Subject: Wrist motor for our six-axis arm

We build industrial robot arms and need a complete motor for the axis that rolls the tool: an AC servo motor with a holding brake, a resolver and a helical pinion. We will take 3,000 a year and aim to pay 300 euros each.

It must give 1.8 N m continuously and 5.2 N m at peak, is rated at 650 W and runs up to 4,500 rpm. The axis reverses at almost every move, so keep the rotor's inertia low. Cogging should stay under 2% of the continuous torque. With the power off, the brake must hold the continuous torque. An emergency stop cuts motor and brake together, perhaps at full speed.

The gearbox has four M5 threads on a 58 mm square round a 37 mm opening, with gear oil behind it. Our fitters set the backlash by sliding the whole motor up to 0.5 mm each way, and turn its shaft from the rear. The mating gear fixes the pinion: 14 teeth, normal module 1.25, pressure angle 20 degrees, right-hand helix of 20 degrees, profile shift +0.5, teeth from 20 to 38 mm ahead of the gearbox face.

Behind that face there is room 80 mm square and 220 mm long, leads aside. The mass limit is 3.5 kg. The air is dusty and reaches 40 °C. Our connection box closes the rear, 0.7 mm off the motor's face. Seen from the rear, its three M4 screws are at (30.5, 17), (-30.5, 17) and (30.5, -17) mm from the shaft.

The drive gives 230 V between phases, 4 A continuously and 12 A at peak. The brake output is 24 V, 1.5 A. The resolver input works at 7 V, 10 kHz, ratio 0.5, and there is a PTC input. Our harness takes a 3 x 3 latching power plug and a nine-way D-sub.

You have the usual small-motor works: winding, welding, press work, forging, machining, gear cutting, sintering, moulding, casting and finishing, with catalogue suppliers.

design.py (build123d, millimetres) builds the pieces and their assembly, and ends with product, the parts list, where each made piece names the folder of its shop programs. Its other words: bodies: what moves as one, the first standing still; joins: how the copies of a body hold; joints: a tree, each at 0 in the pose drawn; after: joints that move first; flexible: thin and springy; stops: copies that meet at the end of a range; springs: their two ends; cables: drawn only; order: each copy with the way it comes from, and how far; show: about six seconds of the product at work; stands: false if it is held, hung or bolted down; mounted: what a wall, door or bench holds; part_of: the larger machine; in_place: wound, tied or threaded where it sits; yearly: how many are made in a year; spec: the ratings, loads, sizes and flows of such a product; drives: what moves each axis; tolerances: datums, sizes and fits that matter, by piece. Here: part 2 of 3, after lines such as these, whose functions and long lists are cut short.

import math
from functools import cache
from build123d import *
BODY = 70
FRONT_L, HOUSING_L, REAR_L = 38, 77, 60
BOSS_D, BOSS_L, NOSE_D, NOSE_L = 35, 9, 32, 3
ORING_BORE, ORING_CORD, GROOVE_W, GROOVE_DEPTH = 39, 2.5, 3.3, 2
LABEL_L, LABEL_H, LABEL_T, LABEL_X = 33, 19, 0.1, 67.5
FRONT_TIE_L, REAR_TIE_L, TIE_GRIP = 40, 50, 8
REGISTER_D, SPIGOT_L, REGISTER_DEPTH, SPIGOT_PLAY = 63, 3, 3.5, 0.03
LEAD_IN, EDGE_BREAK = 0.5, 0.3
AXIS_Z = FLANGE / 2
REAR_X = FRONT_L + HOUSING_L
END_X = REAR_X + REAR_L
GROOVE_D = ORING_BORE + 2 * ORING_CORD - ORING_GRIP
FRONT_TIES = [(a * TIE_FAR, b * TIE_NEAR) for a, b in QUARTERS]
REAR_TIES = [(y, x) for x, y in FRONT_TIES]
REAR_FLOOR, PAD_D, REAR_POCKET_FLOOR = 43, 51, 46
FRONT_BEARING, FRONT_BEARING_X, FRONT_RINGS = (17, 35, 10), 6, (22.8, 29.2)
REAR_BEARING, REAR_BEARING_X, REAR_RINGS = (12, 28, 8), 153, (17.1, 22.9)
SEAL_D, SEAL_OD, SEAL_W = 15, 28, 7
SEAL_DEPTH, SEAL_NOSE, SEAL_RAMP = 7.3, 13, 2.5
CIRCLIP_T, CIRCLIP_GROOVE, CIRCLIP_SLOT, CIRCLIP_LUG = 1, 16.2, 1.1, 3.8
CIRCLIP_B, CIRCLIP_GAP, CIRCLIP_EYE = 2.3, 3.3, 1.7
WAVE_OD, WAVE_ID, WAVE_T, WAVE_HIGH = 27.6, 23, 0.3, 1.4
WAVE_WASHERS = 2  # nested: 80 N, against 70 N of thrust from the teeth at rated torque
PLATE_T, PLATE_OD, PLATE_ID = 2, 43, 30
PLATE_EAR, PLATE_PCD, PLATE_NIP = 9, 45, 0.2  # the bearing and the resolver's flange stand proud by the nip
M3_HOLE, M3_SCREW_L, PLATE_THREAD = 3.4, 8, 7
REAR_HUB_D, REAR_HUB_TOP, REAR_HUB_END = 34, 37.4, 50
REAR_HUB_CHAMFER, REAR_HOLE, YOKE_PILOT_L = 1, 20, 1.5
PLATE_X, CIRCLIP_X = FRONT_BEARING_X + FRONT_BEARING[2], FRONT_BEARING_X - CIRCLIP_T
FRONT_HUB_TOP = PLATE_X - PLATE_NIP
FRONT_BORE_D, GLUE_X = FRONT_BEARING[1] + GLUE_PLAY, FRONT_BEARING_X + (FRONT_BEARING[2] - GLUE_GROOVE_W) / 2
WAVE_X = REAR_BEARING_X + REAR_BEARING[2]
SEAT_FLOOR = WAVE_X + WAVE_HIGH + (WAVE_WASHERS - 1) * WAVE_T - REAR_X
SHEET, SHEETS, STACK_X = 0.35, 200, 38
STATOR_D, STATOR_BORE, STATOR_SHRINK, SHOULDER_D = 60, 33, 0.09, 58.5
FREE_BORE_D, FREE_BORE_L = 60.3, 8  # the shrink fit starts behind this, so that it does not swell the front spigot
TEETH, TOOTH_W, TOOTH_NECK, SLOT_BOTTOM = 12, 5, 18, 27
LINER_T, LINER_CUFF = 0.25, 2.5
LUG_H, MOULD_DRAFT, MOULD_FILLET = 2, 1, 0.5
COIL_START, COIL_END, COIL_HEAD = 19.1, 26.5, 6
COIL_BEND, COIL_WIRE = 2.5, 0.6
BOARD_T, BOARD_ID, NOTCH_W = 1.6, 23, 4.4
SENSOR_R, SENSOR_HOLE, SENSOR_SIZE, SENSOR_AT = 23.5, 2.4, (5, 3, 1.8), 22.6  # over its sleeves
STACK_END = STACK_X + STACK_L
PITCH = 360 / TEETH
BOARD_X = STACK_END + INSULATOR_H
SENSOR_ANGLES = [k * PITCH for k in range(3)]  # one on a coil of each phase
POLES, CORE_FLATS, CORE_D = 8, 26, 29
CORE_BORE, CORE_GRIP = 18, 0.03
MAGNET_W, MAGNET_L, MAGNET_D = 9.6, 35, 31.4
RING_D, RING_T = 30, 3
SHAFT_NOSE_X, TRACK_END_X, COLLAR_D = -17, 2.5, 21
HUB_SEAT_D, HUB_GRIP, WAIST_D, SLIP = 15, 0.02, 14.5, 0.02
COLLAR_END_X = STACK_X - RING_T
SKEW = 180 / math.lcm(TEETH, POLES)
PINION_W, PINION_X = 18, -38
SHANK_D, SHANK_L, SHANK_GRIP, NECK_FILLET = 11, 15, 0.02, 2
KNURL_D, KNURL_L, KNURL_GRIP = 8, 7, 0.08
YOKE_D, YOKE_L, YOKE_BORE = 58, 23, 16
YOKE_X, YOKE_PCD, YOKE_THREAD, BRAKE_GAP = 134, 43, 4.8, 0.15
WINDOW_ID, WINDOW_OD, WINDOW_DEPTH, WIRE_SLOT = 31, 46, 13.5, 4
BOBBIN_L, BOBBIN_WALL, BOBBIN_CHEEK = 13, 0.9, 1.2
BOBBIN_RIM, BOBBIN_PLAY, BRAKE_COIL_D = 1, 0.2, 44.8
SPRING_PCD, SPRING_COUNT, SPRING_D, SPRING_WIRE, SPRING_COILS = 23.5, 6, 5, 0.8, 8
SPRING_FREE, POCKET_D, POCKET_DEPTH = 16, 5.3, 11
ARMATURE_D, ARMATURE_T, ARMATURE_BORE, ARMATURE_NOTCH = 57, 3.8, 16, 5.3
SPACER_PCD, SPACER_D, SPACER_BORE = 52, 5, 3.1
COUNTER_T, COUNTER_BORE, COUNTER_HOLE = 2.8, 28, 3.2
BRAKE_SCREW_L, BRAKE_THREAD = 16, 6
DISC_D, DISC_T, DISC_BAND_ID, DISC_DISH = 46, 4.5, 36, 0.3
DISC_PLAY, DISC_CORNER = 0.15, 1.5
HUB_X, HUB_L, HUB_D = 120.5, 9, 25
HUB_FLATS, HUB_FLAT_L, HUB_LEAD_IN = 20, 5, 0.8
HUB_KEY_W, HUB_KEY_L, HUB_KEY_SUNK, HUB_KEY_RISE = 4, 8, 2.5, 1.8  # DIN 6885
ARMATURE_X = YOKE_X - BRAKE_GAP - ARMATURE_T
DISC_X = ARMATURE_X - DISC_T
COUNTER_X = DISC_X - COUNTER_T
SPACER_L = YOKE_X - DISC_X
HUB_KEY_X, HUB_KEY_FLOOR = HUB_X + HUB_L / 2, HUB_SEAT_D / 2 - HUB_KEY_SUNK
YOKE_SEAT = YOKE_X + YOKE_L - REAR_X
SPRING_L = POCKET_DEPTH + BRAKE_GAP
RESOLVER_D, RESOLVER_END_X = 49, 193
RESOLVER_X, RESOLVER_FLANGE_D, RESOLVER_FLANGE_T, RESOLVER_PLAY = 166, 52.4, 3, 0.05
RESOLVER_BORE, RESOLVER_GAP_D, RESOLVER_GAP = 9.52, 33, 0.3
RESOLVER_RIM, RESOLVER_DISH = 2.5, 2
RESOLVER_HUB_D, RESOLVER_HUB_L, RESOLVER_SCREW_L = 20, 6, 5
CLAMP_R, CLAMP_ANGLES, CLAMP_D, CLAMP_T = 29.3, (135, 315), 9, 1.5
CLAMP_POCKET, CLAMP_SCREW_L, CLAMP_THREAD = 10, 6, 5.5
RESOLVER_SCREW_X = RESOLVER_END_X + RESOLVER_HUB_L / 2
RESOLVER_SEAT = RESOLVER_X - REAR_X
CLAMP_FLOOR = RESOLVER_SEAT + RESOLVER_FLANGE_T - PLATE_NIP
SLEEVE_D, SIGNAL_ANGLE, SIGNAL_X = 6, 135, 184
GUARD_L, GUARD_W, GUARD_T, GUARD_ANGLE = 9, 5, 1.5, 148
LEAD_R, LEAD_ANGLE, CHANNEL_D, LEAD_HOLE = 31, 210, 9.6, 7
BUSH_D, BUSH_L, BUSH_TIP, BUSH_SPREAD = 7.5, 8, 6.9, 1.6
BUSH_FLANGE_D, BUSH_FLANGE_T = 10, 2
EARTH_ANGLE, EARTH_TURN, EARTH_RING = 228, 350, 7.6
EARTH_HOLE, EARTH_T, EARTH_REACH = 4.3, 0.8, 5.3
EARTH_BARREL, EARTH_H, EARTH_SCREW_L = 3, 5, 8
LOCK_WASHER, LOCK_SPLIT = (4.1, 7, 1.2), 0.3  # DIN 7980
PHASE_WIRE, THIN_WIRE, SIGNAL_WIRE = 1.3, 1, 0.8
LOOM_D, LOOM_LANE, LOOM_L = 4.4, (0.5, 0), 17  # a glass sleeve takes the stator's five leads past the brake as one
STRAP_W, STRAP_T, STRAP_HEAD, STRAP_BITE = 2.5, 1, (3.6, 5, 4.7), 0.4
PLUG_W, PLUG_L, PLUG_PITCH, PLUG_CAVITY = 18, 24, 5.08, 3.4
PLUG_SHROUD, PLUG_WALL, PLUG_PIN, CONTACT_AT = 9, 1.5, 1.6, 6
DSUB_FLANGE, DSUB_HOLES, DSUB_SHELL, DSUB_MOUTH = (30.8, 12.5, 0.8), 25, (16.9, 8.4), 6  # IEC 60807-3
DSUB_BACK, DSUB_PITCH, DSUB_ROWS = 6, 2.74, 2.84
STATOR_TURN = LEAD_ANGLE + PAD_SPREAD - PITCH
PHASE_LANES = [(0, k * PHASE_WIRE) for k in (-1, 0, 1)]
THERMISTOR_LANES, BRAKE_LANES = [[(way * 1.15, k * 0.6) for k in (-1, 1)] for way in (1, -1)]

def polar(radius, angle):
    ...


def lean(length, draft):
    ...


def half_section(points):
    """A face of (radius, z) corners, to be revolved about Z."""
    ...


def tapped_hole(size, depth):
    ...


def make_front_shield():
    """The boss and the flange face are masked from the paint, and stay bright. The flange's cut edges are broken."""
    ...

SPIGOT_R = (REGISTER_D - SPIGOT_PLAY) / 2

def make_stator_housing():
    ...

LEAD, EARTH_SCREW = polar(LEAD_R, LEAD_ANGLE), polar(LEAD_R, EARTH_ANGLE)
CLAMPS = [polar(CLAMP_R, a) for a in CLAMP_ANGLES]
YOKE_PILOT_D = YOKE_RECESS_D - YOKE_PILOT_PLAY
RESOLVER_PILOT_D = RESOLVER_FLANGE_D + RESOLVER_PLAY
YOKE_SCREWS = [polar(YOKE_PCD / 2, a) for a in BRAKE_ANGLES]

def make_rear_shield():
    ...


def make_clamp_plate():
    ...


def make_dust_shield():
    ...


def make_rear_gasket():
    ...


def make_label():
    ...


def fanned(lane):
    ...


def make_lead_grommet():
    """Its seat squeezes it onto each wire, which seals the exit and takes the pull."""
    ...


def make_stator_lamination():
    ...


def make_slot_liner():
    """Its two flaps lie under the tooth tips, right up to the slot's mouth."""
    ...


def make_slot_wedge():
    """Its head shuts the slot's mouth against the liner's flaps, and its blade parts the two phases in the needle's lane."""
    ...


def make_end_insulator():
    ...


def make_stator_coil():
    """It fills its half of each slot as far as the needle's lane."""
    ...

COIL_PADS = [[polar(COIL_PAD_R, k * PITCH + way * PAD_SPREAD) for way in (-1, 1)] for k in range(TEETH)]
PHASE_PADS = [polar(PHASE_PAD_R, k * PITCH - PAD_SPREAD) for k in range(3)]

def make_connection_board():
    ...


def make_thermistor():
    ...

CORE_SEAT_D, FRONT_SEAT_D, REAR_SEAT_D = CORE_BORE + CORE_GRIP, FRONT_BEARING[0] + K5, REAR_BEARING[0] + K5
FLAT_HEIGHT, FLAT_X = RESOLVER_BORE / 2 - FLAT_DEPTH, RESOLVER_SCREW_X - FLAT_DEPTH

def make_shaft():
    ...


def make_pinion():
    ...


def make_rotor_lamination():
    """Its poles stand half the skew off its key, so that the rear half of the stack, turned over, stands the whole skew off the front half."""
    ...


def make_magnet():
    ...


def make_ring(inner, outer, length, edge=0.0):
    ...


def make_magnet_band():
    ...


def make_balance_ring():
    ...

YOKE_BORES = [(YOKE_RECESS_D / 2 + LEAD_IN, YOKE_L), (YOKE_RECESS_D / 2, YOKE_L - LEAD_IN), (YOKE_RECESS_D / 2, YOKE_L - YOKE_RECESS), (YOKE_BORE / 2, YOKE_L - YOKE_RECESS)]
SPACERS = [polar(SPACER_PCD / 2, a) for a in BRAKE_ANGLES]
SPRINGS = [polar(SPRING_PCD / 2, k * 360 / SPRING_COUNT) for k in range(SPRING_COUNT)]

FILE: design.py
def make_brake_yoke():
    rim = YOKE_D / 2
    with BuildPart() as yoke:
        revolve(half_section([(YOKE_BORE / 2, 0), (rim - EDGE_BREAK, 0), (rim, EDGE_BREAK), (rim, YOKE_L - LEAD_IN), (rim - LEAD_IN, YOKE_L), *YOKE_BORES]), Axis.Z)
        with BuildSketch():
            Circle(WINDOW_OD / 2)
            Circle(WINDOW_ID / 2, mode=Mode.SUBTRACT)
            with PolarLocations((WINDOW_OD + YOKE_D) / 4, 1, LEAD_ANGLE):
                Rectangle(2 * WIRE_SLOT, WIRE_SLOT)
        extrude(amount=WINDOW_DEPTH, mode=Mode.SUBTRACT)
        with Locations(*SPRINGS):
            Hole(POCKET_D / 2, POCKET_DEPTH)
        with Locations(*SPACERS), Locations(Plane.XY.reverse()):
            add(tapped_hole(3, BRAKE_THREAD), mode=Mode.SUBTRACT)
        with Locations((0, 0, YOKE_L)), Locations(*YOKE_SCREWS):
            add(tapped_hole(3, YOKE_THREAD), mode=Mode.SUBTRACT)
    return yoke.part


BOBBIN_R = (WINDOW_ID + BOBBIN_PLAY) / 2
BARREL_R = BOBBIN_R + BOBBIN_WALL + lean(BOBBIN_L, MOULD_DRAFT)
CHEEK_R = WINDOW_OD / 2 - BOBBIN_PLAY


def winding_room():
    room = half_section([(CHEEK_R, BOBBIN_RIM), (BARREL_R, BOBBIN_CHEEK), (BARREL_R, BOBBIN_L - BOBBIN_CHEEK), (CHEEK_R, BOBBIN_L - BOBBIN_RIM)])
    return room.fillet_2d(MOULD_FILLET, room.vertices().group_by(Axis.X)[0])


def make_brake_bobbin():
    with BuildPart() as bobbin:
        revolve(half_section([(BOBBIN_R, 0), (CHEEK_R, 0), (CHEEK_R, BOBBIN_L), (BARREL_R - BOBBIN_WALL, BOBBIN_L)]), Axis.Z)
        revolve(winding_room(), Axis.Z, mode=Mode.SUBTRACT)
    return bobbin.part


def make_brake_coil():
    with BuildPart() as coil:
        revolve(winding_room(), Axis.Z)
        Cylinder(BRAKE_COIL_D / 2, 2 * BOBBIN_L, mode=Mode.INTERSECT)
    return coil.part


def make_brake_armature():
    """Its three notches slide on the spacers, which take its torque."""
    with BuildPart() as armature:
        with BuildSketch():
            Circle(ARMATURE_D / 2)
            Circle(ARMATURE_BORE / 2, mode=Mode.SUBTRACT)
            for centre in map(Vector, SPACERS):
                SlotCenterPoint(1.5 * centre, centre, ARMATURE_NOTCH, mode=Mode.SUBTRACT)
        extrude(amount=ARMATURE_T)
    return armature.part


def make_brake_spring():
    return make_ring(SPRING_D - 2 * SPRING_WIRE, SPRING_D, SPRING_L)


def make_brake_spacer():
    return make_ring(SPACER_BORE, SPACER_D, SPACER_L)


def make_counter_plate():
    with BuildPart() as plate:
        with BuildSketch():
            Circle(YOKE_D / 2)
            Circle(COUNTER_BORE / 2, mode=Mode.SUBTRACT)
            with Locations(*SPACERS):
                Circle(COUNTER_HOLE / 2, mode=Mode.SUBTRACT)
        extrude(amount=COUNTER_T)
    return plate.part


def disc_blank(stock=0.0):
    """Dished on both sides, so that only the outer band rubs; stock stands on that band."""
    band, rise = DISC_BAND_ID / 2, DISC_DISH + stock
    with BuildPart() as disc:
        revolve(half_section([(0, DISC_DISH), (band - DISC_DISH, DISC_DISH), (band - DISC_DISH + rise, -stock), (DISC_D / 2, -stock),
                              (DISC_D / 2, DISC_T + stock), (band - DISC_DISH + rise, DISC_T + stock), (band - DISC_DISH, DISC_T - DISC_DISH), (0, DISC_T - DISC_DISH)]), Axis.Z)
        with BuildSketch():
            RectangleRounded(HUB_FLATS + DISC_PLAY, HUB_FLATS + DISC_PLAY, DISC_CORNER, rotation=45)
        extrude(amount=DISC_T, mode=Mode.SUBTRACT)
    return disc.part


def make_brake_disc():
    return disc_blank()


HUB_OUTSIDE = [(HUB_D / 2 - EDGE_BREAK, 0), (HUB_D / 2, EDGE_BREAK), (HUB_D / 2, HUB_L - HUB_LEAD_IN), (HUB_D / 2 - HUB_LEAD_IN, HUB_L)]


def make_brake_hub():
    """The disc floats on its square, and its keyway points at a corner."""
    bore = HUB_SEAT_D / 2
    with BuildPart() as hub:
        revolve(half_section([(bore, LEAD_IN), (bore + LEAD_IN, 0), *HUB_OUTSIDE, (bore, HUB_L)]), Axis.Z)
        with BuildSketch(Plane.XY.offset(HUB_L)):
            Circle(HUB_D)
            Rectangle(HUB_FLATS, HUB_FLATS, rotation=45, mode=Mode.SUBTRACT)
        extrude(amount=-HUB_FLAT_L, mode=Mode.SUBTRACT)
        Box(bore + HUB_KEY_RISE, HUB_KEY_W, HUB_L, align=(Align.MIN, Align.CENTER, Align.MIN), mode=Mode.SUBTRACT)
    return hub.part


# ---------------------------------------------------------------- bought parts


def make_socket_screw(size, length):
    """ISO 4762."""
    head, key = {3: (5.5, 2.5), 4: (7, 3)}[size]
    tip, edge = 0.12 * size, 0.1 * size
    with BuildPart() as screw:
        revolve(half_section([(0, -length), (size / 2 - tip, -length), (size / 2, tip - length), (size / 2, 0), (head / 2, 0), (head / 2, size - edge), (head / 2 - edge, size), (0, size)]), Axis.Z)
        with BuildSketch(Plane.XY.offset(size)):
            RegularPolygon(key / 2, 6, major_radius=False)
        extrude(amount=-0.55 * size, mode=Mode.SUBTRACT)
    return screw.part


def make_set_screw(size, length):
    """ISO 4026."""
    tip = 0.12 * size
    with BuildPart() as screw:
        revolve(half_section([(0, -length), (size / 2 - tip, -length), (size / 2, tip - length), (size / 2, 0), (0, 0)]), Axis.Z)
        with BuildSketch():
            RegularPolygon(size / 4, 6, major_radius=False)
        extrude(amount=-0.6 * size, mode=Mode.SUBTRACT)
    return screw.part


def make_button_screw(size, length):
    """ISO 7380."""
    head, height, tip = 1.9 * size, 0.55 * size, 0.12 * size
    with BuildPart() as screw:
        with BuildSketch(Plane.XZ):
            with BuildLine():
                stem = Polyline((0.2 * head, height), (0, height), (0, -length), (size / 2 - tip, -length), (size / 2, tip - length), (size / 2, 0), (head / 2, 0), (head / 2, 0.15 * height))
                RadiusArc(stem @ 1, stem @ 0, -head / 2)
            make_face()
        revolve(axis=Axis.Z)
        with BuildSketch(Plane.XY.offset(height)):
            RegularPolygon(size / 3, 6, major_radius=False)
        extrude(amount=-0.35 * size, mode=Mode.SUBTRACT)
    return screw.part


def make_hub_key():
    """DIN 6885 A."""
    with BuildPart() as key:
        with BuildSketch():
            SlotOverall(HUB_KEY_L, HUB_KEY_W)
        extrude(amount=HUB_KEY_W)
        chamfer(key.faces().filter_by(Plane.XY).edges(), 0.05 * HUB_KEY_W)
    return key.part


def make_lock_washer():
    """Pressed flat."""
    with BuildPart() as washer:
        add(make_ring(*LOCK_WASHER))
        Box(LOCK_SPLIT, *LOCK_WASHER[1:], align=(Align.CENTER, Align.MAX, Align.MIN), mode=Mode.SUBTRACT)
    return washer.part


def make_inner_ring(bearing, rings):
    with BuildPart() as ring:
        add(make_ring(bearing[0], rings[0], bearing[2]))
        chamfer(ring.edges().filter_by(GeomType.CIRCLE).sort_by(SortBy.RADIUS)[:2], EDGE_BREAK)
    return ring.part


def make_outer_ring(bearing, rings):
    """With the balls and seals, which stand back from the faces."""
    with BuildPart() as ring:
        add(make_ring(rings[1], bearing[1], bearing[2]))
        chamfer(ring.edges().filter_by(GeomType.CIRCLE).sort_by(SortBy.RADIUS)[-2:], EDGE_BREAK)
        with Locations((0, 0, EDGE_BREAK)):
            add(make_ring(rings[0] + 0.1, rings[1], bearing[2] - 2 * EDGE_BREAK))
    return ring.part


def make_lip_seal():
    r, room = SEAL_D / 2, (SEAL_OD - SEAL_D) / 2
    case = [(0.93, 0), (1, 0.1), (1, 0.9), (0.93, 1), (0.76, 1), (0.72, 0.95), (0.72, 0.28)]
    lip = [(0.3, 0.28), (0.25, 0.42), (0.3, 0.56), (0.3, 0.76), (0.36, 0.8), (0.36, 0.88), (0.3, 0.95), (0.23, 0.95), (0, 0.72), (0.205, 0.28), (0.22, 0)]
    with BuildPart() as seal:
        with BuildSketch(Plane.XZ):
            Polygon(*[(r + a * room, b * SEAL_W) for a, b in case], *[(r + a * SEAL_W, b * SEAL_W) for a, b in lip], align=None)
            with Locations((r + 0.34 * SEAL_W, 0.66 * SEAL_W)):
                Circle(0.07 * SEAL_W)  # garter spring
        revolve(axis=Axis.Z)
    return seal.part


def make_o_ring():
    with BuildPart() as ring:
        Torus((ORING_BORE + ORING_CORD) / 2, ORING_CORD / 2)
    return ring.part


def make_circlip():
    inner, wide = CIRCLIP_GROOVE / 2, 2 * CIRCLIP_EYE
    across = (CIRCLIP_GAP + wide) / 2
    down = math.sqrt((inner + CIRCLIP_LUG - CIRCLIP_EYE) ** 2 - across**2)
    with BuildPart() as ring:
        with BuildSketch():
            with Locations((0, 0.2 * CIRCLIP_B)):
                Circle(inner + 0.8 * CIRCLIP_B)
            with Locations((-across, -0.6 * inner), (across, -0.6 * inner)):
                Rectangle(wide, inner + CIRCLIP_LUG, align=(Align.CENTER, Align.MAX))
            Circle(inner + CIRCLIP_LUG, mode=Mode.INTERSECT)
            Circle(inner, mode=Mode.SUBTRACT)
            Rectangle(CIRCLIP_GAP, inner + 2 * CIRCLIP_LUG, align=(Align.CENTER, Align.MAX), mode=Mode.SUBTRACT)
            with Locations((-across, -down), (across, -down)):
                Circle(CIRCLIP_EYE / 2, mode=Mode.SUBTRACT)
        extrude(amount=CIRCLIP_T)
    return ring.part


def make_wave_washer():
    wave = (WAVE_HIGH - WAVE_T) / 2
    rims = [Edge.make_spline([(*polar(d / 2, a), wave + wave * math.cos(math.radians(3 * a))) for a in range(0, 360, 10)], periodic=True) for d in (WAVE_ID, WAVE_OD)]
    with BuildPart() as washer:
        extrude(Face.make_surface_from_curves(*rims), amount=WAVE_T, dir=(0, 0, 1))
    return washer.part


RESOLVER_L = RESOLVER_END_X - RESOLVER_X


def make_resolver_stator():
    body, gap, rim, dish = RESOLVER_D / 2, RESOLVER_GAP_D / 2, RESOLVER_D / 2 - RESOLVER_RIM, RESOLVER_L - RESOLVER_DISH
    with BuildPart() as stator:
        revolve(half_section([(gap, 0), (RESOLVER_FLANGE_D / 2 - LEAD_IN, 0), (RESOLVER_FLANGE_D / 2, LEAD_IN), (RESOLVER_FLANGE_D / 2, RESOLVER_FLANGE_T), (body, RESOLVER_FLANGE_T),
                              (body, RESOLVER_L - LEAD_IN), (body - LEAD_IN, RESOLVER_L), (rim, RESOLVER_L), (rim, dish), (gap, dish)]), Axis.Z)
    return stator.part


def make_resolver_lead_guard():
    with BuildPart() as guard:
        with BuildSketch():
            with Locations((RESOLVER_D / 2 + GUARD_T, 0)):
                Rectangle(2 * GUARD_T, GUARD_W, align=(Align.MAX, Align.CENTER))
            with Locations(Rot(Z=180)):
                Circle(RESOLVER_D / 2, mode=Mode.SUBTRACT)
        extrude(amount=GUARD_L)
    return guard.part


def make_resolver_rotor():
    bore, drum, hub, dish = RESOLVER_BORE / 2, RESOLVER_GAP_D / 2 - RESOLVER_GAP, RESOLVER_HUB_D / 2, RESOLVER_L - RESOLVER_DISH
    end = RESOLVER_L + RESOLVER_HUB_L
    with BuildPart() as rotor:
        revolve(half_section([(bore, EDGE_BREAK), (bore + EDGE_BREAK, 0), (drum, 0), (drum, dish), (hub, dish), (hub, end - LEAD_IN), (hub - LEAD_IN, end), (bore, end)]), Axis.Z)
        with BuildSketch(Plane.YZ):
            with Locations((0, RESOLVER_SCREW_X - RESOLVER_X)):
                Circle(1.5)
        extrude(amount=RESOLVER_HUB_D, mode=Mode.SUBTRACT)
    return rotor.part


def make_earth_terminal():
    """Ring tongue with its crimp barrel bent upright."""
    with BuildPart() as terminal:
        with BuildSketch():
            Circle(EARTH_RING / 2)
            Rectangle(EARTH_REACH, EARTH_BARREL, align=(Align.MIN, Align.CENTER))
            Circle(EARTH_HOLE / 2, mode=Mode.SUBTRACT)
        extrude(amount=EARTH_T)
        with Locations((EARTH_REACH, 0)):
            Cylinder(EARTH_BARREL / 2, EARTH_H, align=(Align.CENTER, Align.CENTER, Align.MIN))
    return terminal.part


POWER_CAVITIES = [(PLUG_PITCH * (k % 3 - 1), PLUG_PITCH * (1 - k // 3)) for k in range(9)]
SIGNAL_CAVITIES = [*[(DSUB_PITCH * (k - 2), DSUB_ROWS / 2) for k in range(5)], *[(DSUB_PITCH * (k - 1.5), -DSUB_ROWS / 2) for k in range(4)]]
SIGNAL_WAYS = [1, 2, 3, 5, 6, 7]


def make_power_plug():
    side, arm = PLUG_W / 2, PLUG_W / 2 + 2 * PLUG_WALL
    with BuildPart() as plug:
        Box(PLUG_W, PLUG_W, PLUG_L + PLUG_SHROUD, align=(Align.CENTER, Align.CENTER, Align.MIN))
        with BuildSketch(Plane.XY.offset(PLUG_L)):
            Rectangle(PLUG_W - PLUG_WALL, PLUG_W - PLUG_WALL)
            Rectangle(PLUG_W, PLUG_W / 2)
        extrude(amount=PLUG_SHROUD, mode=Mode.SUBTRACT)
        with Locations(*POWER_CAVITIES):
            Hole(PLUG_CAVITY / 2)
        with BuildSketch(Plane.XZ):  # two latches on a short stem
            Polygon((side, PLUG_L / 2), (arm - PLUG_WALL, PLUG_L / 2), (arm - PLUG_WALL, CONTACT_AT / 2), (arm, CONTACT_AT / 2), (arm, PLUG_L + PLUG_SHROUD - PLUG_WALL),
                    (arm - PLUG_WALL, PLUG_L + PLUG_SHROUD), (side, PLUG_L + CONTACT_AT), (arm - PLUG_WALL, PLUG_L + CONTACT_AT), (arm - PLUG_WALL, PLUG_L / 2 + 2 * PLUG_WALL),
                    (side, PLUG_L / 2 + 2 * PLUG_WALL), align=None)
            mirror(about=Plane.YZ)
        extrude(amount=PLUG_PITCH / 2, both=True)
    return plug.part


def make_contact(barrel, barrel_l, pin, pin_l):
    with BuildPart() as contact:
        Cylinder(barrel / 2, barrel_l, align=(Align.CENTER, Align.CENTER, Align.MIN))
        Cylinder(pin / 2, barrel_l + pin_l, align=(Align.CENTER, Align.CENTER, Align.MIN))
        chamfer(contact.faces().sort_by(Axis.Z)[-1].edges(), pin / 4)
    return contact.part


def dsub_outline(grow):
    with BuildSketch() as outline:
        Trapezoid(DSUB_SHELL[0] + 2 * grow, DSUB_SHELL[1] + 2 * grow, 80, rotation=180)
        fillet(outline.vertices(), 2.5 + grow)
    return outline.sketch


def make_signal_plug_shell():
    with BuildPart() as shell:
        with BuildSketch(Plane.XY.offset(DSUB_BACK)):
            RectangleRounded(*DSUB_FLANGE[:2], 1)
            with GridLocations(DSUB_HOLES, 0, 2, 1):
                Circle(1.55, mode=Mode.SUBTRACT)
        extrude(amount=-DSUB_FLANGE[2])
        extrude(Pos(Z=DSUB_BACK / 2) * dsub_outline(LEAD_IN), amount=DSUB_BACK / 2 + DSUB_MOUTH)
        extrude(dsub_outline(0), amount=DSUB_BACK + DSUB_MOUTH, mode=Mode.SUBTRACT)
    return shell.part


def make_signal_plug_insert():
    with BuildPart() as insert:
        extrude(dsub_outline(0), amount=DSUB_BACK)
        with Locations(*SIGNAL_CAVITIES):
            Hole(THIN_WIRE)
    return insert.part


def make_cable_tie():
    """Drawn tight, so that it bites into the sleeve."""
    bore = SLEEVE_D - 2 * STRAP_BITE
    with BuildPart() as tie:
        add(make_ring(bore, bore + 2 * STRAP_T, STRAP_W))
        with Locations(((bore + STRAP_T) / 2, 0, STRAP_W / 2)):
            Box(*STRAP_HEAD, align=(Align.MIN, Align.CENTER, Align.CENTER))
    return tie.part


# ---------------------------------------------------------------- places


def at(station, turn=0.0):
    """On the shaft's axis, Z toward the rear."""
    return Pos(station, 0, AXIS_Z) * Plane.YZ.location * Rot(Z=turn)


def spot(station, across=(0, 0), turn=0.0):
    return (at(station, turn) * Pos(*across)).position


def rotor_sheet(k):
    """The rear half of the stack is turned over."""
    return at(STACK_X + k * SHEET) if k < SHEETS // 2 else at(STACK_X + (k + 1) * SHEET) * FLIP


def radial(station, angle, radius):
    """Z points away from the shaft."""
    return at(station, angle) * Pos(X=radius) * Rot(Y=90)


FLIP = Rot(X=180)
REARWARD, FORWARD = (1, 0, 0), (-1, 0, 0)
MAGNET_PLACES = [(x, k * 360 / POLES + way * SKEW / 2) for x, way in ((STACK_X, 1), (STACK_X + MAGNET_L, -1)) for k in range(POLES)]
POWER_PLUG = Plane((205, -66, PLUG_W / 2), x_dir=(0.9, 0.4, 0), z_dir=(-0.4, 0.9, 0)).location
SIGNAL_PLUG = Plane((256, 24, 56), x_dir=(-0.2, 1, 0), z_dir=(1, 0.2, 0)).location
EARTH = at(END_X) * Pos(*EARTH_SCREW) * Rot(Z=EARTH_TURN)
# Middle lines of the two sleeves: point and heading
POWER_SLEEVE = [((192, -25, 24), (0.9, -0.2, 0.3)), ((206, -33, 28), (0.6, -0.8, 0.1)), ((213, -48, 27), (0.4, -0.9, -0.2)), ((225, -68, 19), (0.2, -0.9, -0.3))]
SIGNAL_SLEEVE = [((188, -15, 61), (0.8, 0.6, 0.1)), ((205, -2, 60), (0.8, 0.6, -0.1)), ((229, 17, 57), (0.85, 0.5, -0.1))]
CABLE_TIES = [Plane(end, x_dir=Vector(heading).cross(Vector(Z=1)), z_dir=heading).location * Pos(Z=-STRAP_W) for end, heading in (POWER_SLEEVE[-1], SIGNAL_SLEEVE[-1])]


def cable(d, finish, way):
    return {"d": d, "finish": finish, "through": [["frame", list(Vector(p)), list(Vector(heading).normalized())] for p, heading in way]}


def crossing(start, end):
    """An S between two places where a wire heads rearward."""
    side = Vector(0, end.Y - start.Y, end.Z - start.Z)
    return [(start, REARWARD), ((start + end) / 2, side + Vector(max(end.X - start.X - side.length, 0) / 2, 0, 0)), (end, REARWARD)]


def in_sleeve(sleeve, lane):
    """The way of one wire of a bundle."""
    return [(Plane(p, x_dir=Vector(heading).cross(Vector(Z=1)), z_dir=heading).from_local_coords(lane), heading) for p, heading in sleeve]


def contact(plug, cavity, depth):
    return [((plug * Pos(*cavity, z)).position, Plane(plug).z_dir) for z in (-depth, depth)]


def channel(station, lane):
    return spot(station, (LEAD_R + lane[0], lane[1]), LEAD_ANGLE)


def into_loom(start, lane):
    """From the board, out round the edge of the brake's counter plate."""
    return crossing(start, channel(COUNTER_X + COUNTER_T / 2, (lane[0] + LOOM_LANE[0], lane[1])))


def to_power_plug(pin):
    lane = polar(0.75 * PHASE_WIRE, 90 * pin + 45) if pin <= 4 else polar(1.3 * PHASE_WIRE, 90 * pin)
    way, end = in_sleeve(POWER_SLEEVE, lane), contact(POWER_PLUG, POWER_CAVITIES[pin - 1], CONTACT_AT)
    across = end[0][0] - way[-1][0]
    return [*way, (way[-1][0] + across / 2 - Plane(POWER_PLUG).z_dir * across.length * 0.5, across), *end]


def power_wire(start, lane, pin):
    grommet = [(channel(x, fanned(lane)), REARWARD) for x in (END_X - BUSH_L, END_X + BUSH_FLANGE_T)]
    return [*start, (channel(YOKE_X + YOKE_L, lane), REARWARD), *grommet, *to_power_plug(pin)]


def phase_wire(k):
    lane = PHASE_LANES[k]
    return power_wire(into_loom(spot(BOARD_X + BOARD_T, PHASE_PADS[k], STATOR_TURN), lane), lane, 1 + k)


def sensor_lead(k, side):
    """Two points on one lead of a sensor: on its bead, and where it comes up through the board."""
    return [spot(x, (SENSOR_R, THERMISTOR_LANES[side][1]), STATOR_TURN + SENSOR_ANGLES[k]) for x in (STACK_END + COIL_HEAD + SENSOR_SIZE[2], BOARD_X + BOARD_T)]


def thermistor_link(k):
    """An arch over the board that puts one sensor in series with the next."""
    (foot, start), (next_foot, end) = sensor_lead(k, 1), sensor_lead(k + 1, 0)
    return [(foot, REARWARD), (start, REARWARD), ((start + end) / 2 + Vector(3 * THIN_WIRE, 0, 0), end - start), (end, FORWARD), (next_foot, FORWARD)]


def thermistor_wire(side):
    lane, (foot, top) = THERMISTOR_LANES[side], sensor_lead(2 * side, side)
    return power_wire([(foot, REARWARD), *into_loom(top, lane)], lane, 5 + side)


def brake_wire(k):
    lane, station = BRAKE_LANES[k], YOKE_X + WINDOW_DEPTH - 2 * BOBBIN_CHEEK
    foot, bend = spot(station, (BRAKE_COIL_D / 2, lane[1]), LEAD_ANGLE), 3 * THIN_WIRE
    way = channel(station, lane) - foot
    return power_wire([(foot, way), (channel(station, (lane[0] - bend, lane[1])), way), (channel(station + bend, lane), REARWARD)], lane, 7 + k)


def resolver_wire(k):
    foot = spot(SIGNAL_X + 0.9 * (k // 3), polar(RESOLVER_D / 2, SIGNAL_ANGLE + 2.2 * (k % 3 - 1)))
    return [(foot, (0.1, -0.3, 0.9)), *in_sleeve(SIGNAL_SLEEVE, polar(THIN_WIRE, 60 * k)), *contact(SIGNAL_PLUG, SIGNAL_CAVITIES[SIGNAL_WAYS[k]], 1)]


def copies(name, count):
    return [f"{name}-{k + 1}" for k in range(count)]


def put(names, way, travel):
    return {"put": [names] if isinstance(names, str) else names, "from": list(way), "travel": travel}


def outward(angle):
    return (0, *polar(1, angle))


if __name__ == "__main__":
    stator_lamination, rotor_lamination, insulator, liner, coil = make_stator_lamination(), make_rotor_lamination(), make_end_insulator(), make_slot_liner(), make_stator_coil()
    wedge, sensor, wave_washer = make_slot_wedge(), make_thermistor(), make_wave_washer()
    magnet, balance_ring, spring, spacer = make_magnet(), make_balance_ring(), make_brake_spring(), make_brake_spacer()
    front_screw, rear_screw, brake_screw = make_socket_screw(4, FRONT_TIE_L), make_socket_screw(4, REAR_TIE_L), make_button_screw(3, BRAKE_SCREW_L)
    long_m3, short_m3, clamp = make_socket_screw(3, M3_SCREW_L), make_socket_screw(3, CLAMP_SCREW_L), make_ring(M3_HOLE, CLAMP_D, CLAMP_T)
    power_pin, signal_pin, tie = make_contact(PLUG_CAVITY, PLUG_L - CONTACT_AT - 2, PLUG_PIN, PLUG_SHROUD), make_contact(2 * THIN_WIRE, DSUB_BACK - 1, THIN_WIRE, DSUB_MOUTH - 1), make_cable_tie()
    assembly = Compound(children=[
        at(0) * make_front_shield(),  # Front shield-1
        at(FRONT_L) * make_stator_housing(),  # Stator housing-1
        at(REAR_X) * make_rear_shield(),  # Rear shield-1
        *[at(FRONT_L + TIE_GRIP - FRONT_TIE_L) * Pos(*p) * FLIP * front_screw for p in FRONT_TIES],  # Front case screw with thread lock
        *[at(REAR_X - TIE_GRIP + REAR_TIE_L) * Pos(*p) * rear_screw for p in REAR_TIES],  # Rear case screw with thread lock
        at(END_X) * make_rear_gasket(),  # Rear gasket-1
        Pos(LABEL_X, -BODY / 2, AXIS_Z) * Rot(X=90) * make_label(),  # Label-1
        at(GROOVE_DEPTH - ORING_CORD / 2) * make_o_ring(),  # Flange O-ring-1
        at(SEAL_DEPTH - BOSS_L) * FLIP * make_lip_seal(),  # Lip seal-1
        at(FRONT_BEARING_X) * make_inner_ring(FRONT_BEARING, FRONT_RINGS),  # Front bearing inner ring-1
        at(FRONT_BEARING_X) * make_outer_ring(FRONT_BEARING, FRONT_RINGS),  # Front bearing outer ring-1
        at(CIRCLIP_X) * make_circlip(),  # Circlip-1
        at(PLATE_X) * make_clamp_plate(),  # Bearing clamp plate-1
        *[at(PLATE_X + PLATE_T, a) * Pos(X=PLATE_PCD / 2) * long_m3 for a in range(0, 360, 90)],  # Plate screw with thread lock
        at(REAR_BEARING_X) * make_inner_ring(REAR_BEARING, REAR_RINGS),  # Rear bearing inner ring-1
        at(REAR_BEARING_X) * make_outer_ring(REAR_BEARING, REAR_RINGS),  # Rear bearing outer ring-1
        *[at(WAVE_X + k * WAVE_T) * wave_washer for k in range(WAVE_WASHERS)],  # Wave washer
        at(REAR_X + REAR_HUB_TOP) * make_dust_shield(),  # Dust shield-1
        *[at(STACK_X + k * SHEET, STATOR_TURN) * stator_lamination for k in range(SHEETS)],  # Stator lamination
        at(STACK_X, STATOR_TURN) * FLIP * insulator,  # End insulator-1
        at(STACK_END, STATOR_TURN) * insulator,  # End insulator-2
        *[at(STACK_X - LINER_CUFF, STATOR_TURN + (k + 0.5) * PITCH) * liner for k in range(TEETH)],  # Slot liner
        *[at(STACK_X - LINER_CUFF, STATOR_TURN + (k + 0.5) * PITCH) * wedge for k in range(TEETH)],  # Slot wedge
        *[at(STACK_X, STATOR_TURN + k * PITCH) * coil for k in range(TEETH)],  # Stator coil
        *[at(STACK_END + COIL_HEAD, STATOR_TURN + a) * Pos(X=SENSOR_AT) * sensor for a in SENSOR_ANGLES],  # Thermistor
        at(BOARD_X, STATOR_TURN) * make_connection_board(),  # Connection board-1
        at(0) * make_shaft(),  # Shaft-1
        at(PINION_X) * make_pinion(),  # Pinion-1
        *[at(x) * balance_ring for x in (COLLAR_END_X, STACK_END)],  # Balance ring
        *[rotor_sheet(k) * rotor_lamination for k in range(SHEETS)],  # Rotor lamination
        *[at(x, angle) * magnet for x, angle in MAGNET_PLACES],  # Rotor magnet
        at(STACK_X) * make_magnet_band(),  # Magnet band-1
        radial(HUB_KEY_X, 0, HUB_KEY_FLOOR) * make_hub_key(),  # Hub key-1
        at(HUB_X) * make_brake_hub(),  # Brake hub-1
        at(COUNTER_X) * make_counter_plate(),  # Brake counter plate-1
        *[at(DISC_X) * Pos(*p) * spacer for p in SPACERS],  # Brake spacer
        *[at(COUNTER_X) * Pos(*p) * FLIP * brake_screw for p in SPACERS],  # Brake screw with thread lock
        at(DISC_X) * make_brake_disc(),  # Brake disc-1
        at(ARMATURE_X) * make_brake_armature(),  # Brake armature-1
        at(YOKE_X) * make_brake_yoke(),  # Brake yoke-1
        at(YOKE_X + WINDOW_DEPTH - BOBBIN_L) * make_brake_bobbin(),  # Brake bobbin-1

        at(YOKE_X + WINDOW_DEPTH - BOBBIN_L) * make_brake_coil(),  # Brake coil-1
        *[at(YOKE_X - BRAKE_GAP) * Pos(*p) * spring for p in SPRINGS],  # Brake spring
        *[at(REAR_X + REAR_POCKET_FLOOR) * Pos(*p) * long_m3 for p in YOKE_SCREWS],  # Yoke screw with thread lock
        at(RESOLVER_X) * make_resolver_stator(),  # Resolver stator-1
        at(RESOLVER_END_X - GUARD_L, GUARD_ANGLE) * make_resolver_lead_guard(),  # Resolver lead guard-1
        at(RESOLVER_X) * make_resolver_rotor(),  # Resolver rotor-1
        radial(RESOLVER_SCREW_X, 0, FLAT_HEIGHT + RESOLVER_SCREW_L) * make_set_screw(3, RESOLVER_SCREW_L),  # Resolver set screw with thread lock-1
        *[at(RESOLVER_X + RESOLVER_FLANGE_T) * Pos(*p) * clamp for p in CLAMPS],  # Resolver clamp
        *[at(RESOLVER_X + RESOLVER_FLANGE_T + CLAMP_T) * Pos(*p) * short_m3 for p in CLAMPS],  # Clamp screw with thread lock
        at(END_X, LEAD_ANGLE) * Pos(X=LEAD_R) * make_lead_grommet(),  # Lead grommet-1
        EARTH * make_earth_terminal(),  # Earth terminal-1
        EARTH * Pos(Z=EARTH_T) * make_lock_washer(),  # Earth lock washer-1
        EARTH * Pos(Z=EARTH_T + LOCK_WASHER[2]) * make_socket_screw(4, EARTH_SCREW_L),  # Earth screw-1
        POWER_PLUG * make_power_plug(),  # Power plug-1
        *[POWER_PLUG * Pos(*p, CONTACT_AT) * power_pin for p in POWER_CAVITIES[:8]],  # Power plug pin
        SIGNAL_PLUG * make_signal_plug_shell(),  # Signal plug shell-1
        SIGNAL_PLUG * make_signal_plug_insert(),  # Signal plug insert-1
        *[SIGNAL_PLUG * Pos(*SIGNAL_CAVITIES[k], 1) * signal_pin for k in SIGNAL_WAYS],  # Signal plug pin
        *[place * tie for place in CABLE_TIES],  # Cable tie
    ])

STATOR_SHEETS, ROTOR_SHEETS, MAGNETS = copies("Stator lamination", SHEETS), copies("Rotor lamination", SHEETS), copies("Rotor magnet", 2 * POLES)
LINERS, WEDGES, COILS, SENSORS = copies("Slot liner", TEETH), copies("Slot wedge", TEETH), copies("Stator coil", TEETH), copies("Thermistor", len(SENSOR_ANGLES))
BRAKE_SPRINGS, POWER_PINS, SIGNAL_PINS = copies("Brake spring", SPRING_COUNT), copies("Power plug pin", 8), copies("Signal plug pin", 6)
RESOLVER = "brushless resolver size 21, single speed, 7 V 10 kHz, ratio 0.5"
POWER_CONNECTOR, SIGNAL_CONNECTOR = "latching plug 3 x 3, 5.08 pitch, 13 A 250 V, with crimp pins", "D-sub plug, 9 way, with crimp pins"
RATED, PEAK, RPM = 1.8, 5.2, 4500


def female(d, start, end):
    return {"male": False, "d": d, "pitch": {3: 0.5, 4: 0.7}[d], "from": list(start), "to": list(end)}


def fit(d, z, size, position=None, angle=0):
    return {"at": [*polar(d / 2, angle), z], "size": size, "ra": 0.8, **({"position": position} if position else {})}


def level(d, z, place=0.03, angle=0):
    return {"at": [*polar(d / 2, angle), z], "place": place}


def thickness(d, t, place):
    return {"general": "ISO 2768-mK", "datums": [[d / 2, 0, 0]], "features": [level(d, t, place)]}


def punched(d, limits):
    return {"features": [{"at": [-d / 2, 0, SHEET / 2], "size": limits}]}


product = {
    "name": "Robot wrist-axis servo motor with brake, resolver and pinion",
    "yearly": 3000,
    "part_of": "six-axis industrial robot arm",
    "stands": False,
    "mounted": ["Front shield-1"],
    "pieces": {
        "Front shield": {"folder": "front_shield", "material": "aluminium A380", "finish": "#e85a08 paint", "inside": "aluminium"},
        "Stator housing": {"folder": "stator_housing", "material": "aluminium 6063-T6", "finish": "#e85a08 paint"},
        "Rear shield": {"folder": "rear_shield", "material": "aluminium A380", "finish": "#e85a08 paint"},
        "Bearing clamp plate": {"folder": "clamp_plate", "material": "steel DC01", "finish": "zinc steel"},
        "Dust shield": {"folder": "dust_shield", "material": "steel DC01", "finish": "zinc steel"},
        "Rear gasket": {"folder": "rear_gasket", "material": "foam", "finish": "black foam"},
        "Label": {"folder": "label", "material": "PET", "finish": "white plastic"},
        "Lead grommet": {"folder": "lead_grommet", "material": "rubber FKM", "finish": "black rubber"},
        "Stator lamination": {"folder": "stator_lamination", "material": "electrical steel M270-35A", "finish": "grey steel"},
        "End insulator": {"folder": "end_insulator", "material": "PBT-GF30 V0", "finish": "black plastic"},
        "Slot liner": {"folder": "slot_liner", "material": "PET", "finish": "white plastic", "flexible": True},  # a class F polyester laminate
        "Slot wedge": {"folder": "slot_wedge", "material": "PPSU", "finish": "#d8b060 plastic"},
        "Connection board": {"folder": "connection_board", "material": "FR4", "finish": "green"},
        "Shaft": {"folder": "shaft", "material": "alloy steel 42CrMo4", "finish": "ground steel"},
        "Pinion": {"folder": "pinion", "material": "case-hardening steel 16MnCr5", "finish": "steel"},  # its flanks are also honed after hardening
        "Rotor lamination": {"folder": "rotor_lamination", "material": "electrical steel M270-35A", "finish": "grey steel"},
        "Balance ring": {"folder": "balance_ring", "material": "brass C360", "finish": "brass"},
        "Brake yoke": {"folder": "brake_yoke", "material": "free-cutting steel 11SMnPb30", "finish": "zinc steel"},
        "Brake bobbin": {"folder": "brake_bobbin", "material": "PBT-GF30 V0", "finish": "black plastic"},
        "Brake armature": {"folder": "brake_armature", "material": "mild steel S235", "finish": "nickel steel"},
        "Brake spring": {"folder": "brake_spring", "material": "spring steel", "finish": "steel"},
        "Brake counter plate": {"folder": "counter_plate", "material": "mild steel S235", "finish": "nickel steel"},
        "Brake spacer": {"folder": "brake_spacer", "material": "stainless steel 303", "finish": "stainless steel"},
        "Brake hub": {"folder": "brake_hub", "material": "steel C45", "finish": "blackened steel"},
        "Brake disc": {"folder": "brake_disc", "material": "bakelite", "finish": "#4a3a2c plastic"},  # a fibre-filled phenolic friction compound
        "Stator coil": {"bought": "enamelled copper wire 0.6, class H, wound 38 turns, 0.4 ohm", "material": "copper", "finish": "copper", "grams": 17},
        "Brake coil": {"bought": "enamelled copper wire 0.25, wound 750 turns: brake coil 24 V 18 W, 2.5 N m", "material": "copper", "finish": "copper", "grams": 41},
        "Thermistor": {"bought": "PTC thermistor 140 C, one bead of a DIN 44082 triplet, double sleeved, PTFE leads, reinforced insulation 4 kV", "material": "ceramic",
                       "finish": "blue plastic", "grams": 0.2},
        "Rotor magnet": {"bought": "NdFeB arc magnet N38SH 9.6 x 2.7 x 35, edges relieved, nickel plated", "material": "neodymium", "finish": "nickel", "grams": 6.1},
        "Magnet band": {"bought": "glass-fibre banding tape with epoxy, 0.3", "material": "glass fibre", "finish": "#c8b060 plastic", "grams": 4},
        "Front bearing inner ring": {"bought": "BEARING 6003"},
        "Front bearing outer ring": {"bought": "BEARING 6003"},
        "Rear bearing inner ring": {"bought": "BEARING 6001"},
        "Rear bearing outer ring": {"bought": "BEARING 6001"},
        "Lip seal": {"bought": "rotary shaft seal 15 x 28 x 7, type A, FKM", "material": "rubber FKM", "finish": "black rubber", "grams": 6.5},
        "Flange O-ring": {"bought": "ORING 39x2.5", "material": "rubber NBR", "finish": "black rubber"},
        "Circlip": {"bought": "shaft circlip DIN 471 17 x 1, groove 16.2 x 1.1", "material": "spring steel", "finish": "blackened spring steel", "grams": 0.8},
        "Wave washer": {"bought": "wave spring washer for bearing 6001, 27.6 x 23 x 0.3, 40 N", "material": "spring steel", "finish": "bright steel", "grams": 0.4, "flexible": True},
        "Hub key": {"bought": "parallel key DIN6885 A 4 x 4 x 8, steel C45", "material": "steel C45", "finish": "bright steel", "grams": 0.9},
        "Front case screw with thread lock": {"bought": f"ISO4762 M4x{FRONT_TIE_L}"},
        "Rear case screw with thread lock": {"bought": f"ISO4762 M4x{REAR_TIE_L}"},
        "Plate screw with thread lock": {"bought": f"ISO4762 M3x{M3_SCREW_L}"},
        "Yoke screw with thread lock": {"bought": f"ISO4762 M3x{M3_SCREW_L}"},
        "Clamp screw with thread lock": {"bought": f"ISO4762 M3x{CLAMP_SCREW_L}"},
        "Earth screw": {"bought": f"ISO4762 M4x{EARTH_SCREW_L}"},
        "Brake screw with thread lock": {"bought": f"ISO7380 M3x{BRAKE_SCREW_L}"},
        "Resolver set screw with thread lock": {"bought": f"ISO4026 M3x{RESOLVER_SCREW_L}"},
        "Resolver stator": {"bought": RESOLVER, "material": "steel", "finish": "stainless steel", "inside": "#3f5a40 plastic", "grams": 125},
        "Resolver lead guard": {"bought": RESOLVER, "material": "PA6", "finish": "white plastic", "grams": 0.1},
        "Resolver rotor": {"bought": RESOLVER, "material": "steel", "finish": "stainless steel", "grams": 95,
                           "threads": [female(3, (RESOLVER_HUB_D / 2, 0, RESOLVER_SCREW_X - RESOLVER_X), (RESOLVER_BORE / 2, 0, RESOLVER_SCREW_X - RESOLVER_X))]},
        "Resolver clamp": {"bought": "synchro clamp washer 9 x 1.5 for M3", "material": "stainless steel", "finish": "stainless steel", "grams": 0.6},
        "Earth terminal": {"bought": "crimp ring terminal M4, 0.5 mm2, bent 90 degrees", "material": "copper", "finish": "tin", "grams": 0.5},
        "Earth lock washer": {"bought": "spring lock washer M4, DIN 7980, square section, 4.1 x 7 x 1.2", "material": "spring steel", "finish": "zinc steel", "grams": 0.2},
        "Power plug": {"bought": POWER_CONNECTOR, "material": "PA6", "finish": "black plastic", "grams": 8},
        "Power plug pin": {"bought": POWER_CONNECTOR, "material": "brass", "finish": "gold", "grams": 0.5},
        "Signal plug shell": {"bought": SIGNAL_CONNECTOR, "material": "steel", "finish": "tin", "grams": 3},
        "Signal plug insert": {"bought": SIGNAL_CONNECTOR, "material": "PBT", "finish": "black plastic", "grams": 1},
        "Signal plug pin": {"bought": SIGNAL_CONNECTOR, "material": "brass", "finish": "gold", "grams": 0.1},
        "Cable tie": {"bought": "cable tie 2.5 x 100, nylon, 80 N", "material": "pa66", "finish": "black nylon", "grams": 0.3, "flexible": True},
    },
    "bodies": {
        "frame": ["Front shield-1"],
        "rotor": ["Shaft-1", "Pinion-1", *ROTOR_SHEETS, *MAGNETS, "Magnet band-1", "Balance ring-1", "Balance ring-2", "Front bearing inner ring-1", "Circlip-1",
                  "Rear bearing inner ring-1", "Hub key-1", "Brake hub-1", "Resolver rotor-1", "Resolver set screw with thread lock-1"],
        "armature": ["Brake armature-1"],
        "disc": ["Brake disc-1"],
    },
    "joins": [
        # both stacks are baked solid in their bonding varnish; the stator is shrunk in, the rotor core goes on warm
        *[[a, b, "glue"] for sheets in (STATOR_SHEETS, ROTOR_SHEETS) for a, b in zip(sheets, sheets[1:])],
        *[[sheet, "Stator housing-1", "press"] for sheet in STATOR_SHEETS[math.ceil(FREE_BORE_L / SHEET):]],
        *[[sheet, "Shaft-1", "press"] for sheet in ROTOR_SHEETS],
        # the impregnating resin bonds all of the winding to the stack, and the board is also soldered to the 24 coil ends
        ["End insulator-1", STATOR_SHEETS[0], "glue"], ["End insulator-2", STATOR_SHEETS[-1], "glue"],
        *[[coil, liner, "glue"] for coil, liner in zip(COILS, LINERS)],
        *[[coil, "End insulator-2", "glue"] for coil in COILS],
        *[[wedge, liner, "glue"] for wedge, liner in zip(WEDGES, LINERS)],
        *[[sensor, coil, "glue"] for sensor, coil in zip(SENSORS, COILS)], ["Connection board-1", "End insulator-2", "glue"],
        # each magnet is bonded with epoxy across the 100 sheets under it
        *[[magnet, ROTOR_SHEETS[SHEETS // 4 + k // POLES * SHEETS // 2], "magnet"] for k, magnet in enumerate(MAGNETS)],
        *[["Magnet band-1", magnet, "glue"] for magnet in MAGNETS],
        ["Balance ring-1", "Shaft-1", "press"], ["Balance ring-2", "Shaft-1", "press"],
        ["Pinion-1", "Shaft-1", "press"], ["Brake hub-1", "Shaft-1", "press"],
        ["Front bearing inner ring-1", "Shaft-1", "press"], ["Rear bearing inner ring-1", "Shaft-1", "press"], ["Circlip-1", "Shaft-1", "snap"],
        ["Front bearing outer ring-1", "Front shield-1", "glue"], ["Lip seal-1", "Front shield-1", "press"],
        ["Flange O-ring-1", "Front shield-1", "press"],  # the groove's outer wall holds it until the gearbox squeezes it by a fifth
        ["Dust shield-1", "Rear shield-1", "press"], ["Lead grommet-1", "Rear shield-1", "press"],
        ["Brake bobbin-1", "Brake yoke-1", "glue"], ["Brake coil-1", "Brake bobbin-1", "linked"],
        ["Rear gasket-1", "Rear shield-1", "glue"], ["Label-1", "Stator housing-1", "glue"],
    ],
    "joints": [
        # the springs apply the brake, and the brake coil pulls the armature back onto the yoke
        {"name": "brake", "type": "slide", "on": "frame", "moves": "armature", "at": list(spot(ARMATURE_X)), "axis": REARWARD, "range": [0, BRAKE_GAP]},
        # set free, the disc floats on the hub between the armature and the counter plate
        {"name": "disc", "type": "slide", "on": "rotor", "moves": "disc", "at": list(spot(DISC_X)), "axis": REARWARD, "range": [0, BRAKE_GAP], "after": {"brake": BRAKE_GAP}},
        {"name": "shaft", "type": "hinge", "on": "frame", "moves": "rotor", "at": list(spot(FRONT_BEARING_X)), "axis": REARWARD, "after": {"brake": BRAKE_GAP, "disc": BRAKE_GAP / 2}},
    ],
    "stops": [{"joint": "brake", "at": 0, "between": ["Brake armature-1", "Brake disc-1"]}, {"joint": "brake", "at": BRAKE_GAP, "between": ["Brake armature-1", "Brake yoke-1"]},
              {"joint": "disc", "at": 0, "between": ["Brake disc-1", "Brake counter plate-1"]}, {"joint": "disc", "at": BRAKE_GAP, "between": ["Brake disc-1", "Brake armature-1"]}],
    "springs": [{"copy": name, "from": ["armature", list(spot(YOKE_X - BRAKE_GAP, p))], "to": ["frame", list(spot(YOKE_X + POCKET_DEPTH, p))]} for name, p in zip(BRAKE_SPRINGS, SPRINGS)],
    "drives": [{"joint": "shaft", "by": [COILS[0], "Magnet band-1"], "rated": RATED, "peak": PEAK, "speed": RPM * 6, "brake": True}],
    # Supply, all from the arm's controller, whose stop circuit cuts the phases and the brake:
    #   phases U, V, W: axis drive with its fuses and current limit, 230 V, 3.4 A rated and 10 A peak; power plug 1 to 3, 0.5 mm2, to the connection board and its star point
    #   earth: power plug 4, to its own screw on the bare rear face
    #   three thermistors in series: the controller's PTC input, 2.5 V; power plug 5 and 6
    #   brake: brake output, 24 V, 0.75 A; power plug 7 plus and 8 minus
    #   resolver: measuring board, 7 V at 10 kHz, 50 mA; signal plug, a pair each for excitation, sine and cosine
    "cables": [
        *[cable(COIL_WIRE, "copper", [(spot(x, pad, STATOR_TURN), REARWARD) for x in (STACK_END + COIL_HEAD - 0.1, BOARD_X + BOARD_T)]) for pair in COIL_PADS for pad in pair],
        *[cable(PHASE_WIRE, f"{colour} plastic", phase_wire(k)) for k, colour in enumerate(("red", "white", "black"))],
        cable(PHASE_WIRE, "green plastic", [((EARTH * Pos(EARTH_REACH, 0, EARTH_H)).position, REARWARD), *to_power_plug(4)]),
        *[cable(THIN_WIRE, "blue plastic", way(k)) for way in (thermistor_wire, thermistor_link) for k in range(2)],
        *[cable(THIN_WIRE, f"{colour} plastic", brake_wire(k)) for k, colour in enumerate(("yellow", "grey"))],
        *[cable(SIGNAL_WIRE, f"{colour} plastic", resolver_wire(k)) for k, colour in enumerate(("red", "black", "yellow", "blue", "white", "orange"))],
        # the three sleeves are hollow and carry the wires above
        cable(LOOM_D, "white fabric", [(channel(x, LOOM_LANE), REARWARD) for x in (DISC_X, DISC_X + LOOM_L)]),
        cable(SLEEVE_D, "black rubber", POWER_SLEEVE),
        cable(SLEEVE_D, "black rubber", SIGNAL_SLEEVE),
    ],
    "order": [
        {"group": "rotor core", "steps": [{"put": ROTOR_SHEETS[:1]}, *[put(sheet, REARWARD, 2) for sheet in ROTOR_SHEETS[1:]]]},
        {"group": "rotor", "steps": [
            {"put": ["Shaft-1"]}, put("Balance ring-1", REARWARD, 170), put("@rotor core", REARWARD, 170), put("Balance ring-2", REARWARD, 100),
            *[put(magnet, outward(angle), 15) for magnet, (_, angle) in zip(MAGNETS, MAGNET_PLACES)],
            {"put": ["Magnet band-1"], "in_place": "wound"}]},  # then the rotor is magnetised, and balanced by drilling its rings
        {"group": "wound stator", "steps": [
            {"put": STATOR_SHEETS[:1]}, *[put(sheet, REARWARD, 2) for sheet in STATOR_SHEETS[1:]],
            put("End insulator-1", FORWARD, 10), put("End insulator-2", REARWARD, 10), put(LINERS, REARWARD, 90),
            *[{"put": [coil], "in_place": "wound"} for coil in COILS],
            put(WEDGES, REARWARD, 90), put(SENSORS, REARWARD, 10), put("Connection board-1", REARWARD, 10)]},
        {"group": "stator", "steps": [{"put": ["Stator housing-1"]}, put("@wound stator", REARWARD, 100)]},
        {"group": "brake coil", "steps": [{"put": ["Brake bobbin-1"]}, {"put": ["Brake coil-1"], "in_place": "wound"}]},
        # the brake is built face up, with a mandrel centring its disc, and is gauged and run in before it goes into the shield
        {"group": "brake", "steps": [
            {"put": ["Brake yoke-1"]}, put("@brake coil", FORWARD, 20), put(BRAKE_SPRINGS, FORWARD, 20), put("Brake armature-1", FORWARD, 15), put(copies("Brake spacer", 3), FORWARD, 15),
            put("Brake disc-1", FORWARD, 15), put("Brake counter plate-1", FORWARD, 15), put(copies("Brake screw with thread lock", 3), FORWARD, 25)]},
        {"group": "rear end", "steps": [
            {"put": ["Rear shield-1"]}, *[put(washer, FORWARD, 55) for washer in copies("Wave washer", WAVE_WASHERS)[::-1]],
            put(["Rear bearing inner ring-1", "Rear bearing outer ring-1"], FORWARD, 55), put("Dust shield-1", FORWARD, 50),
            put("@brake", FORWARD, 50), put(copies("Yoke screw with thread lock", 3), REARWARD, 30)]},
        {"group": "front end", "steps": [
            {"put": ["Front shield-1"]}, put(["Front bearing inner ring-1", "Front bearing outer ring-1"], REARWARD, 40),
            put("Bearing clamp plate-1", REARWARD, 30), put(copies("Plate screw with thread lock", 4), REARWARD, 35)]},
        # the motor is built on its rotor, which stands on its tail while a sleeve through the boss pushes the front bearing's inner ring
        {"put": ["@rotor"]}, put("@front end", FORWARD, 65), put("Circlip-1", FORWARD, 30),
        put("@stator", REARWARD, 175), put(copies("Front case screw with thread lock", 4), FORWARD, 90),
        # the shaft's bare nose stands on the anvil while the warm hub and the rear bearing are pressed on, so the front bearing takes none of the force
        put("Hub key-1", outward(0), 40), put("Brake hub-1", REARWARD, 85),
        # the sleeved leads go ahead down their channel and are kept taut, the hub is turned to meet the disc, and a sleeve through the shaft hole pushes the bearing's inner ring
        put("@rear end", REARWARD, 90), put(copies("Rear case screw with thread lock", 4), REARWARD, 95),
        # turned over: the seal goes in over a sleeve with the rear face on a ring, and the pinion with the shaft's bare tail on the anvil
        put("Lip seal-1", FORWARD, 20), put("Pinion-1", FORWARD, 30),
        put(["Resolver stator-1", "Resolver lead guard-1", "Resolver rotor-1"], REARWARD, 40), put("Resolver set screw with thread lock-1", outward(0), 35),
        put(copies("Resolver clamp", 2), REARWARD, 35), put(copies("Clamp screw with thread lock", 2), REARWARD, 40),
        put("Lead grommet-1", REARWARD, 35), put("Earth terminal-1", REARWARD, 30), put("Earth lock washer-1", REARWARD, 30), put("Earth screw-1", REARWARD, 35),
        put("Rear gasket-1", REARWARD, 30),
        put(["Power plug-1", *POWER_PINS], (0, 0, 1), 80), put(["Signal plug shell-1", "Signal plug insert-1", *SIGNAL_PINS], (0, 0, 1), 80),
        {"put": copies("Cable tie", 2), "in_place": "tied"},
        put("Flange O-ring-1", FORWARD, 45), put("Label-1", (0, -1, 0), 10),
    ],
    "show": [{"move": {"brake": BRAKE_GAP}, "seconds": 0.3}, {"move": {"disc": BRAKE_GAP / 2}, "seconds": 0.1},
             {"move": {"shaft": 900}, "seconds": 2.5}, {"move": {"shaft": -180}, "seconds": 2.5}, {"move": {"shaft": 0}, "seconds": 0.8},
             {"move": {"disc": 0}, "seconds": 0.1}, {"move": {"brake": 0}, "seconds": 0.3}],
    "tolerances": {
        # boss and flange face run true to the bearing within IEC 60072-1
        "Front shield": {"general": "ISO 2768-mK", "datums": [[BODY / 2 - 2, 0, 0], [BOSS_D / 2, 0, -NOSE_L]], "features": [
            fit(BOSS_D, -NOSE_L, "h7"), fit(FRONT_BORE_D, GLUE_X - 2, "JS6", 0.02), fit(REGISTER_D, FRONT_L - SPIGOT_L / 2, "H7", 0.02), fit(SEAL_OD, SEAL_W / 2 - BOSS_L, "H8", 0.05),
            level(BODY - 4, FRONT_L, 0.02), level(FRONT_BEARING[1] - 3, FRONT_BEARING_X), level(FRONT_BEARING[1] + 4, FRONT_HUB_TOP), level(GROOVE_D - GROOVE_W, GROOVE_DEPTH, 0.05),
            {"at": [GROOVE_D / 2, 0, GROOVE_DEPTH / 2], "size": "JS11"}]},
        "Stator housing": {"general": "ISO 2768-mK", "datums": [[BODY / 2 - 2, 0, 0], [SPIGOT_R, 0, -SPIGOT_L / 2]], "features": [
            fit(2 * SPIGOT_R, -SPIGOT_L / 2, "js6"), fit(2 * SPIGOT_R, HOUSING_L + SPIGOT_L / 2, "js6", 0.03), fit(STATOR_D, HOUSING_L / 2, "JS7", 0.03), level(BODY - 4, HOUSING_L)]},
        "Rear shield": {"general": "ISO 2768-mK", "datums": [[BODY / 2 - 2, 0, 0], [REGISTER_D / 2, 0, SPIGOT_L / 2]], "features": [
            fit(REAR_BEARING[1], WAVE_X - REAR_X - 4, "H6", 0.02), fit(REGISTER_D, SPIGOT_L / 2, "H7"), fit(RESOLVER_PILOT_D, REAR_L - 4, "H7", 0.05, CLAMP_ANGLES[0] + 35),
            fit(YOKE_PILOT_D, YOKE_SEAT - YOKE_PILOT_L / 2, "js8", 0.05), fit(REAR_HUB_D, REAR_HUB_TOP + 2, "js8"),
            level(YOKE_PCD, YOKE_SEAT), level(REAR_BEARING[1] - 3, SEAT_FLOOR, 0.05), level(REAR_HUB_D - 3, REAR_HUB_TOP, 0.05),
            level(RESOLVER_FLANGE_D - 1, RESOLVER_SEAT, 0.04, CLAMP_ANGLES[0]), *[level(2 * CLAMP_R + 6, CLAMP_FLOOR, 0.04, a) for a in CLAMP_ANGLES]]},
        "Shaft": {"general": "ISO 2768-mK", "datums": [[COLLAR_D / 2 - 1, 0, PLATE_X], [FRONT_SEAT_D / 2, 0, PLATE_X - 5]], "features": [
            fit(FRONT_SEAT_D, PLATE_X - 5, "js5"), fit(REAR_SEAT_D, WAVE_X - 4, "js5", 0.015), {**fit(SEAL_D, -SEAL_W / 2, "h8", 0.02), "ra": 0.4},
            fit(CORE_SEAT_D, STACK_END + RING_T / 2, "js5", angle=180), fit(HUB_SEAT_D + HUB_GRIP, HUB_KEY_X, "js5", 0.02, 180), fit(RESOLVER_BORE - SLIP, RESOLVER_END_X - 10, "js6", 0.02),
            fit(SHANK_D, SHAFT_NOSE_X + SHANK_L / 2, "JS6", 0.015), fit(KNURL_D, SHAFT_NOSE_X + SHANK_L + KNURL_L / 2, "H9"),
            level(CORE_BORE - 2, HUB_X, 0.05, 180), level(WAIST_D - 1, REAR_BEARING_X, 0.05), level(REAR_BEARING[0] - 2, RESOLVER_X, 0.05), level(CIRCLIP_GROOVE + 0.4, CIRCLIP_X)]},
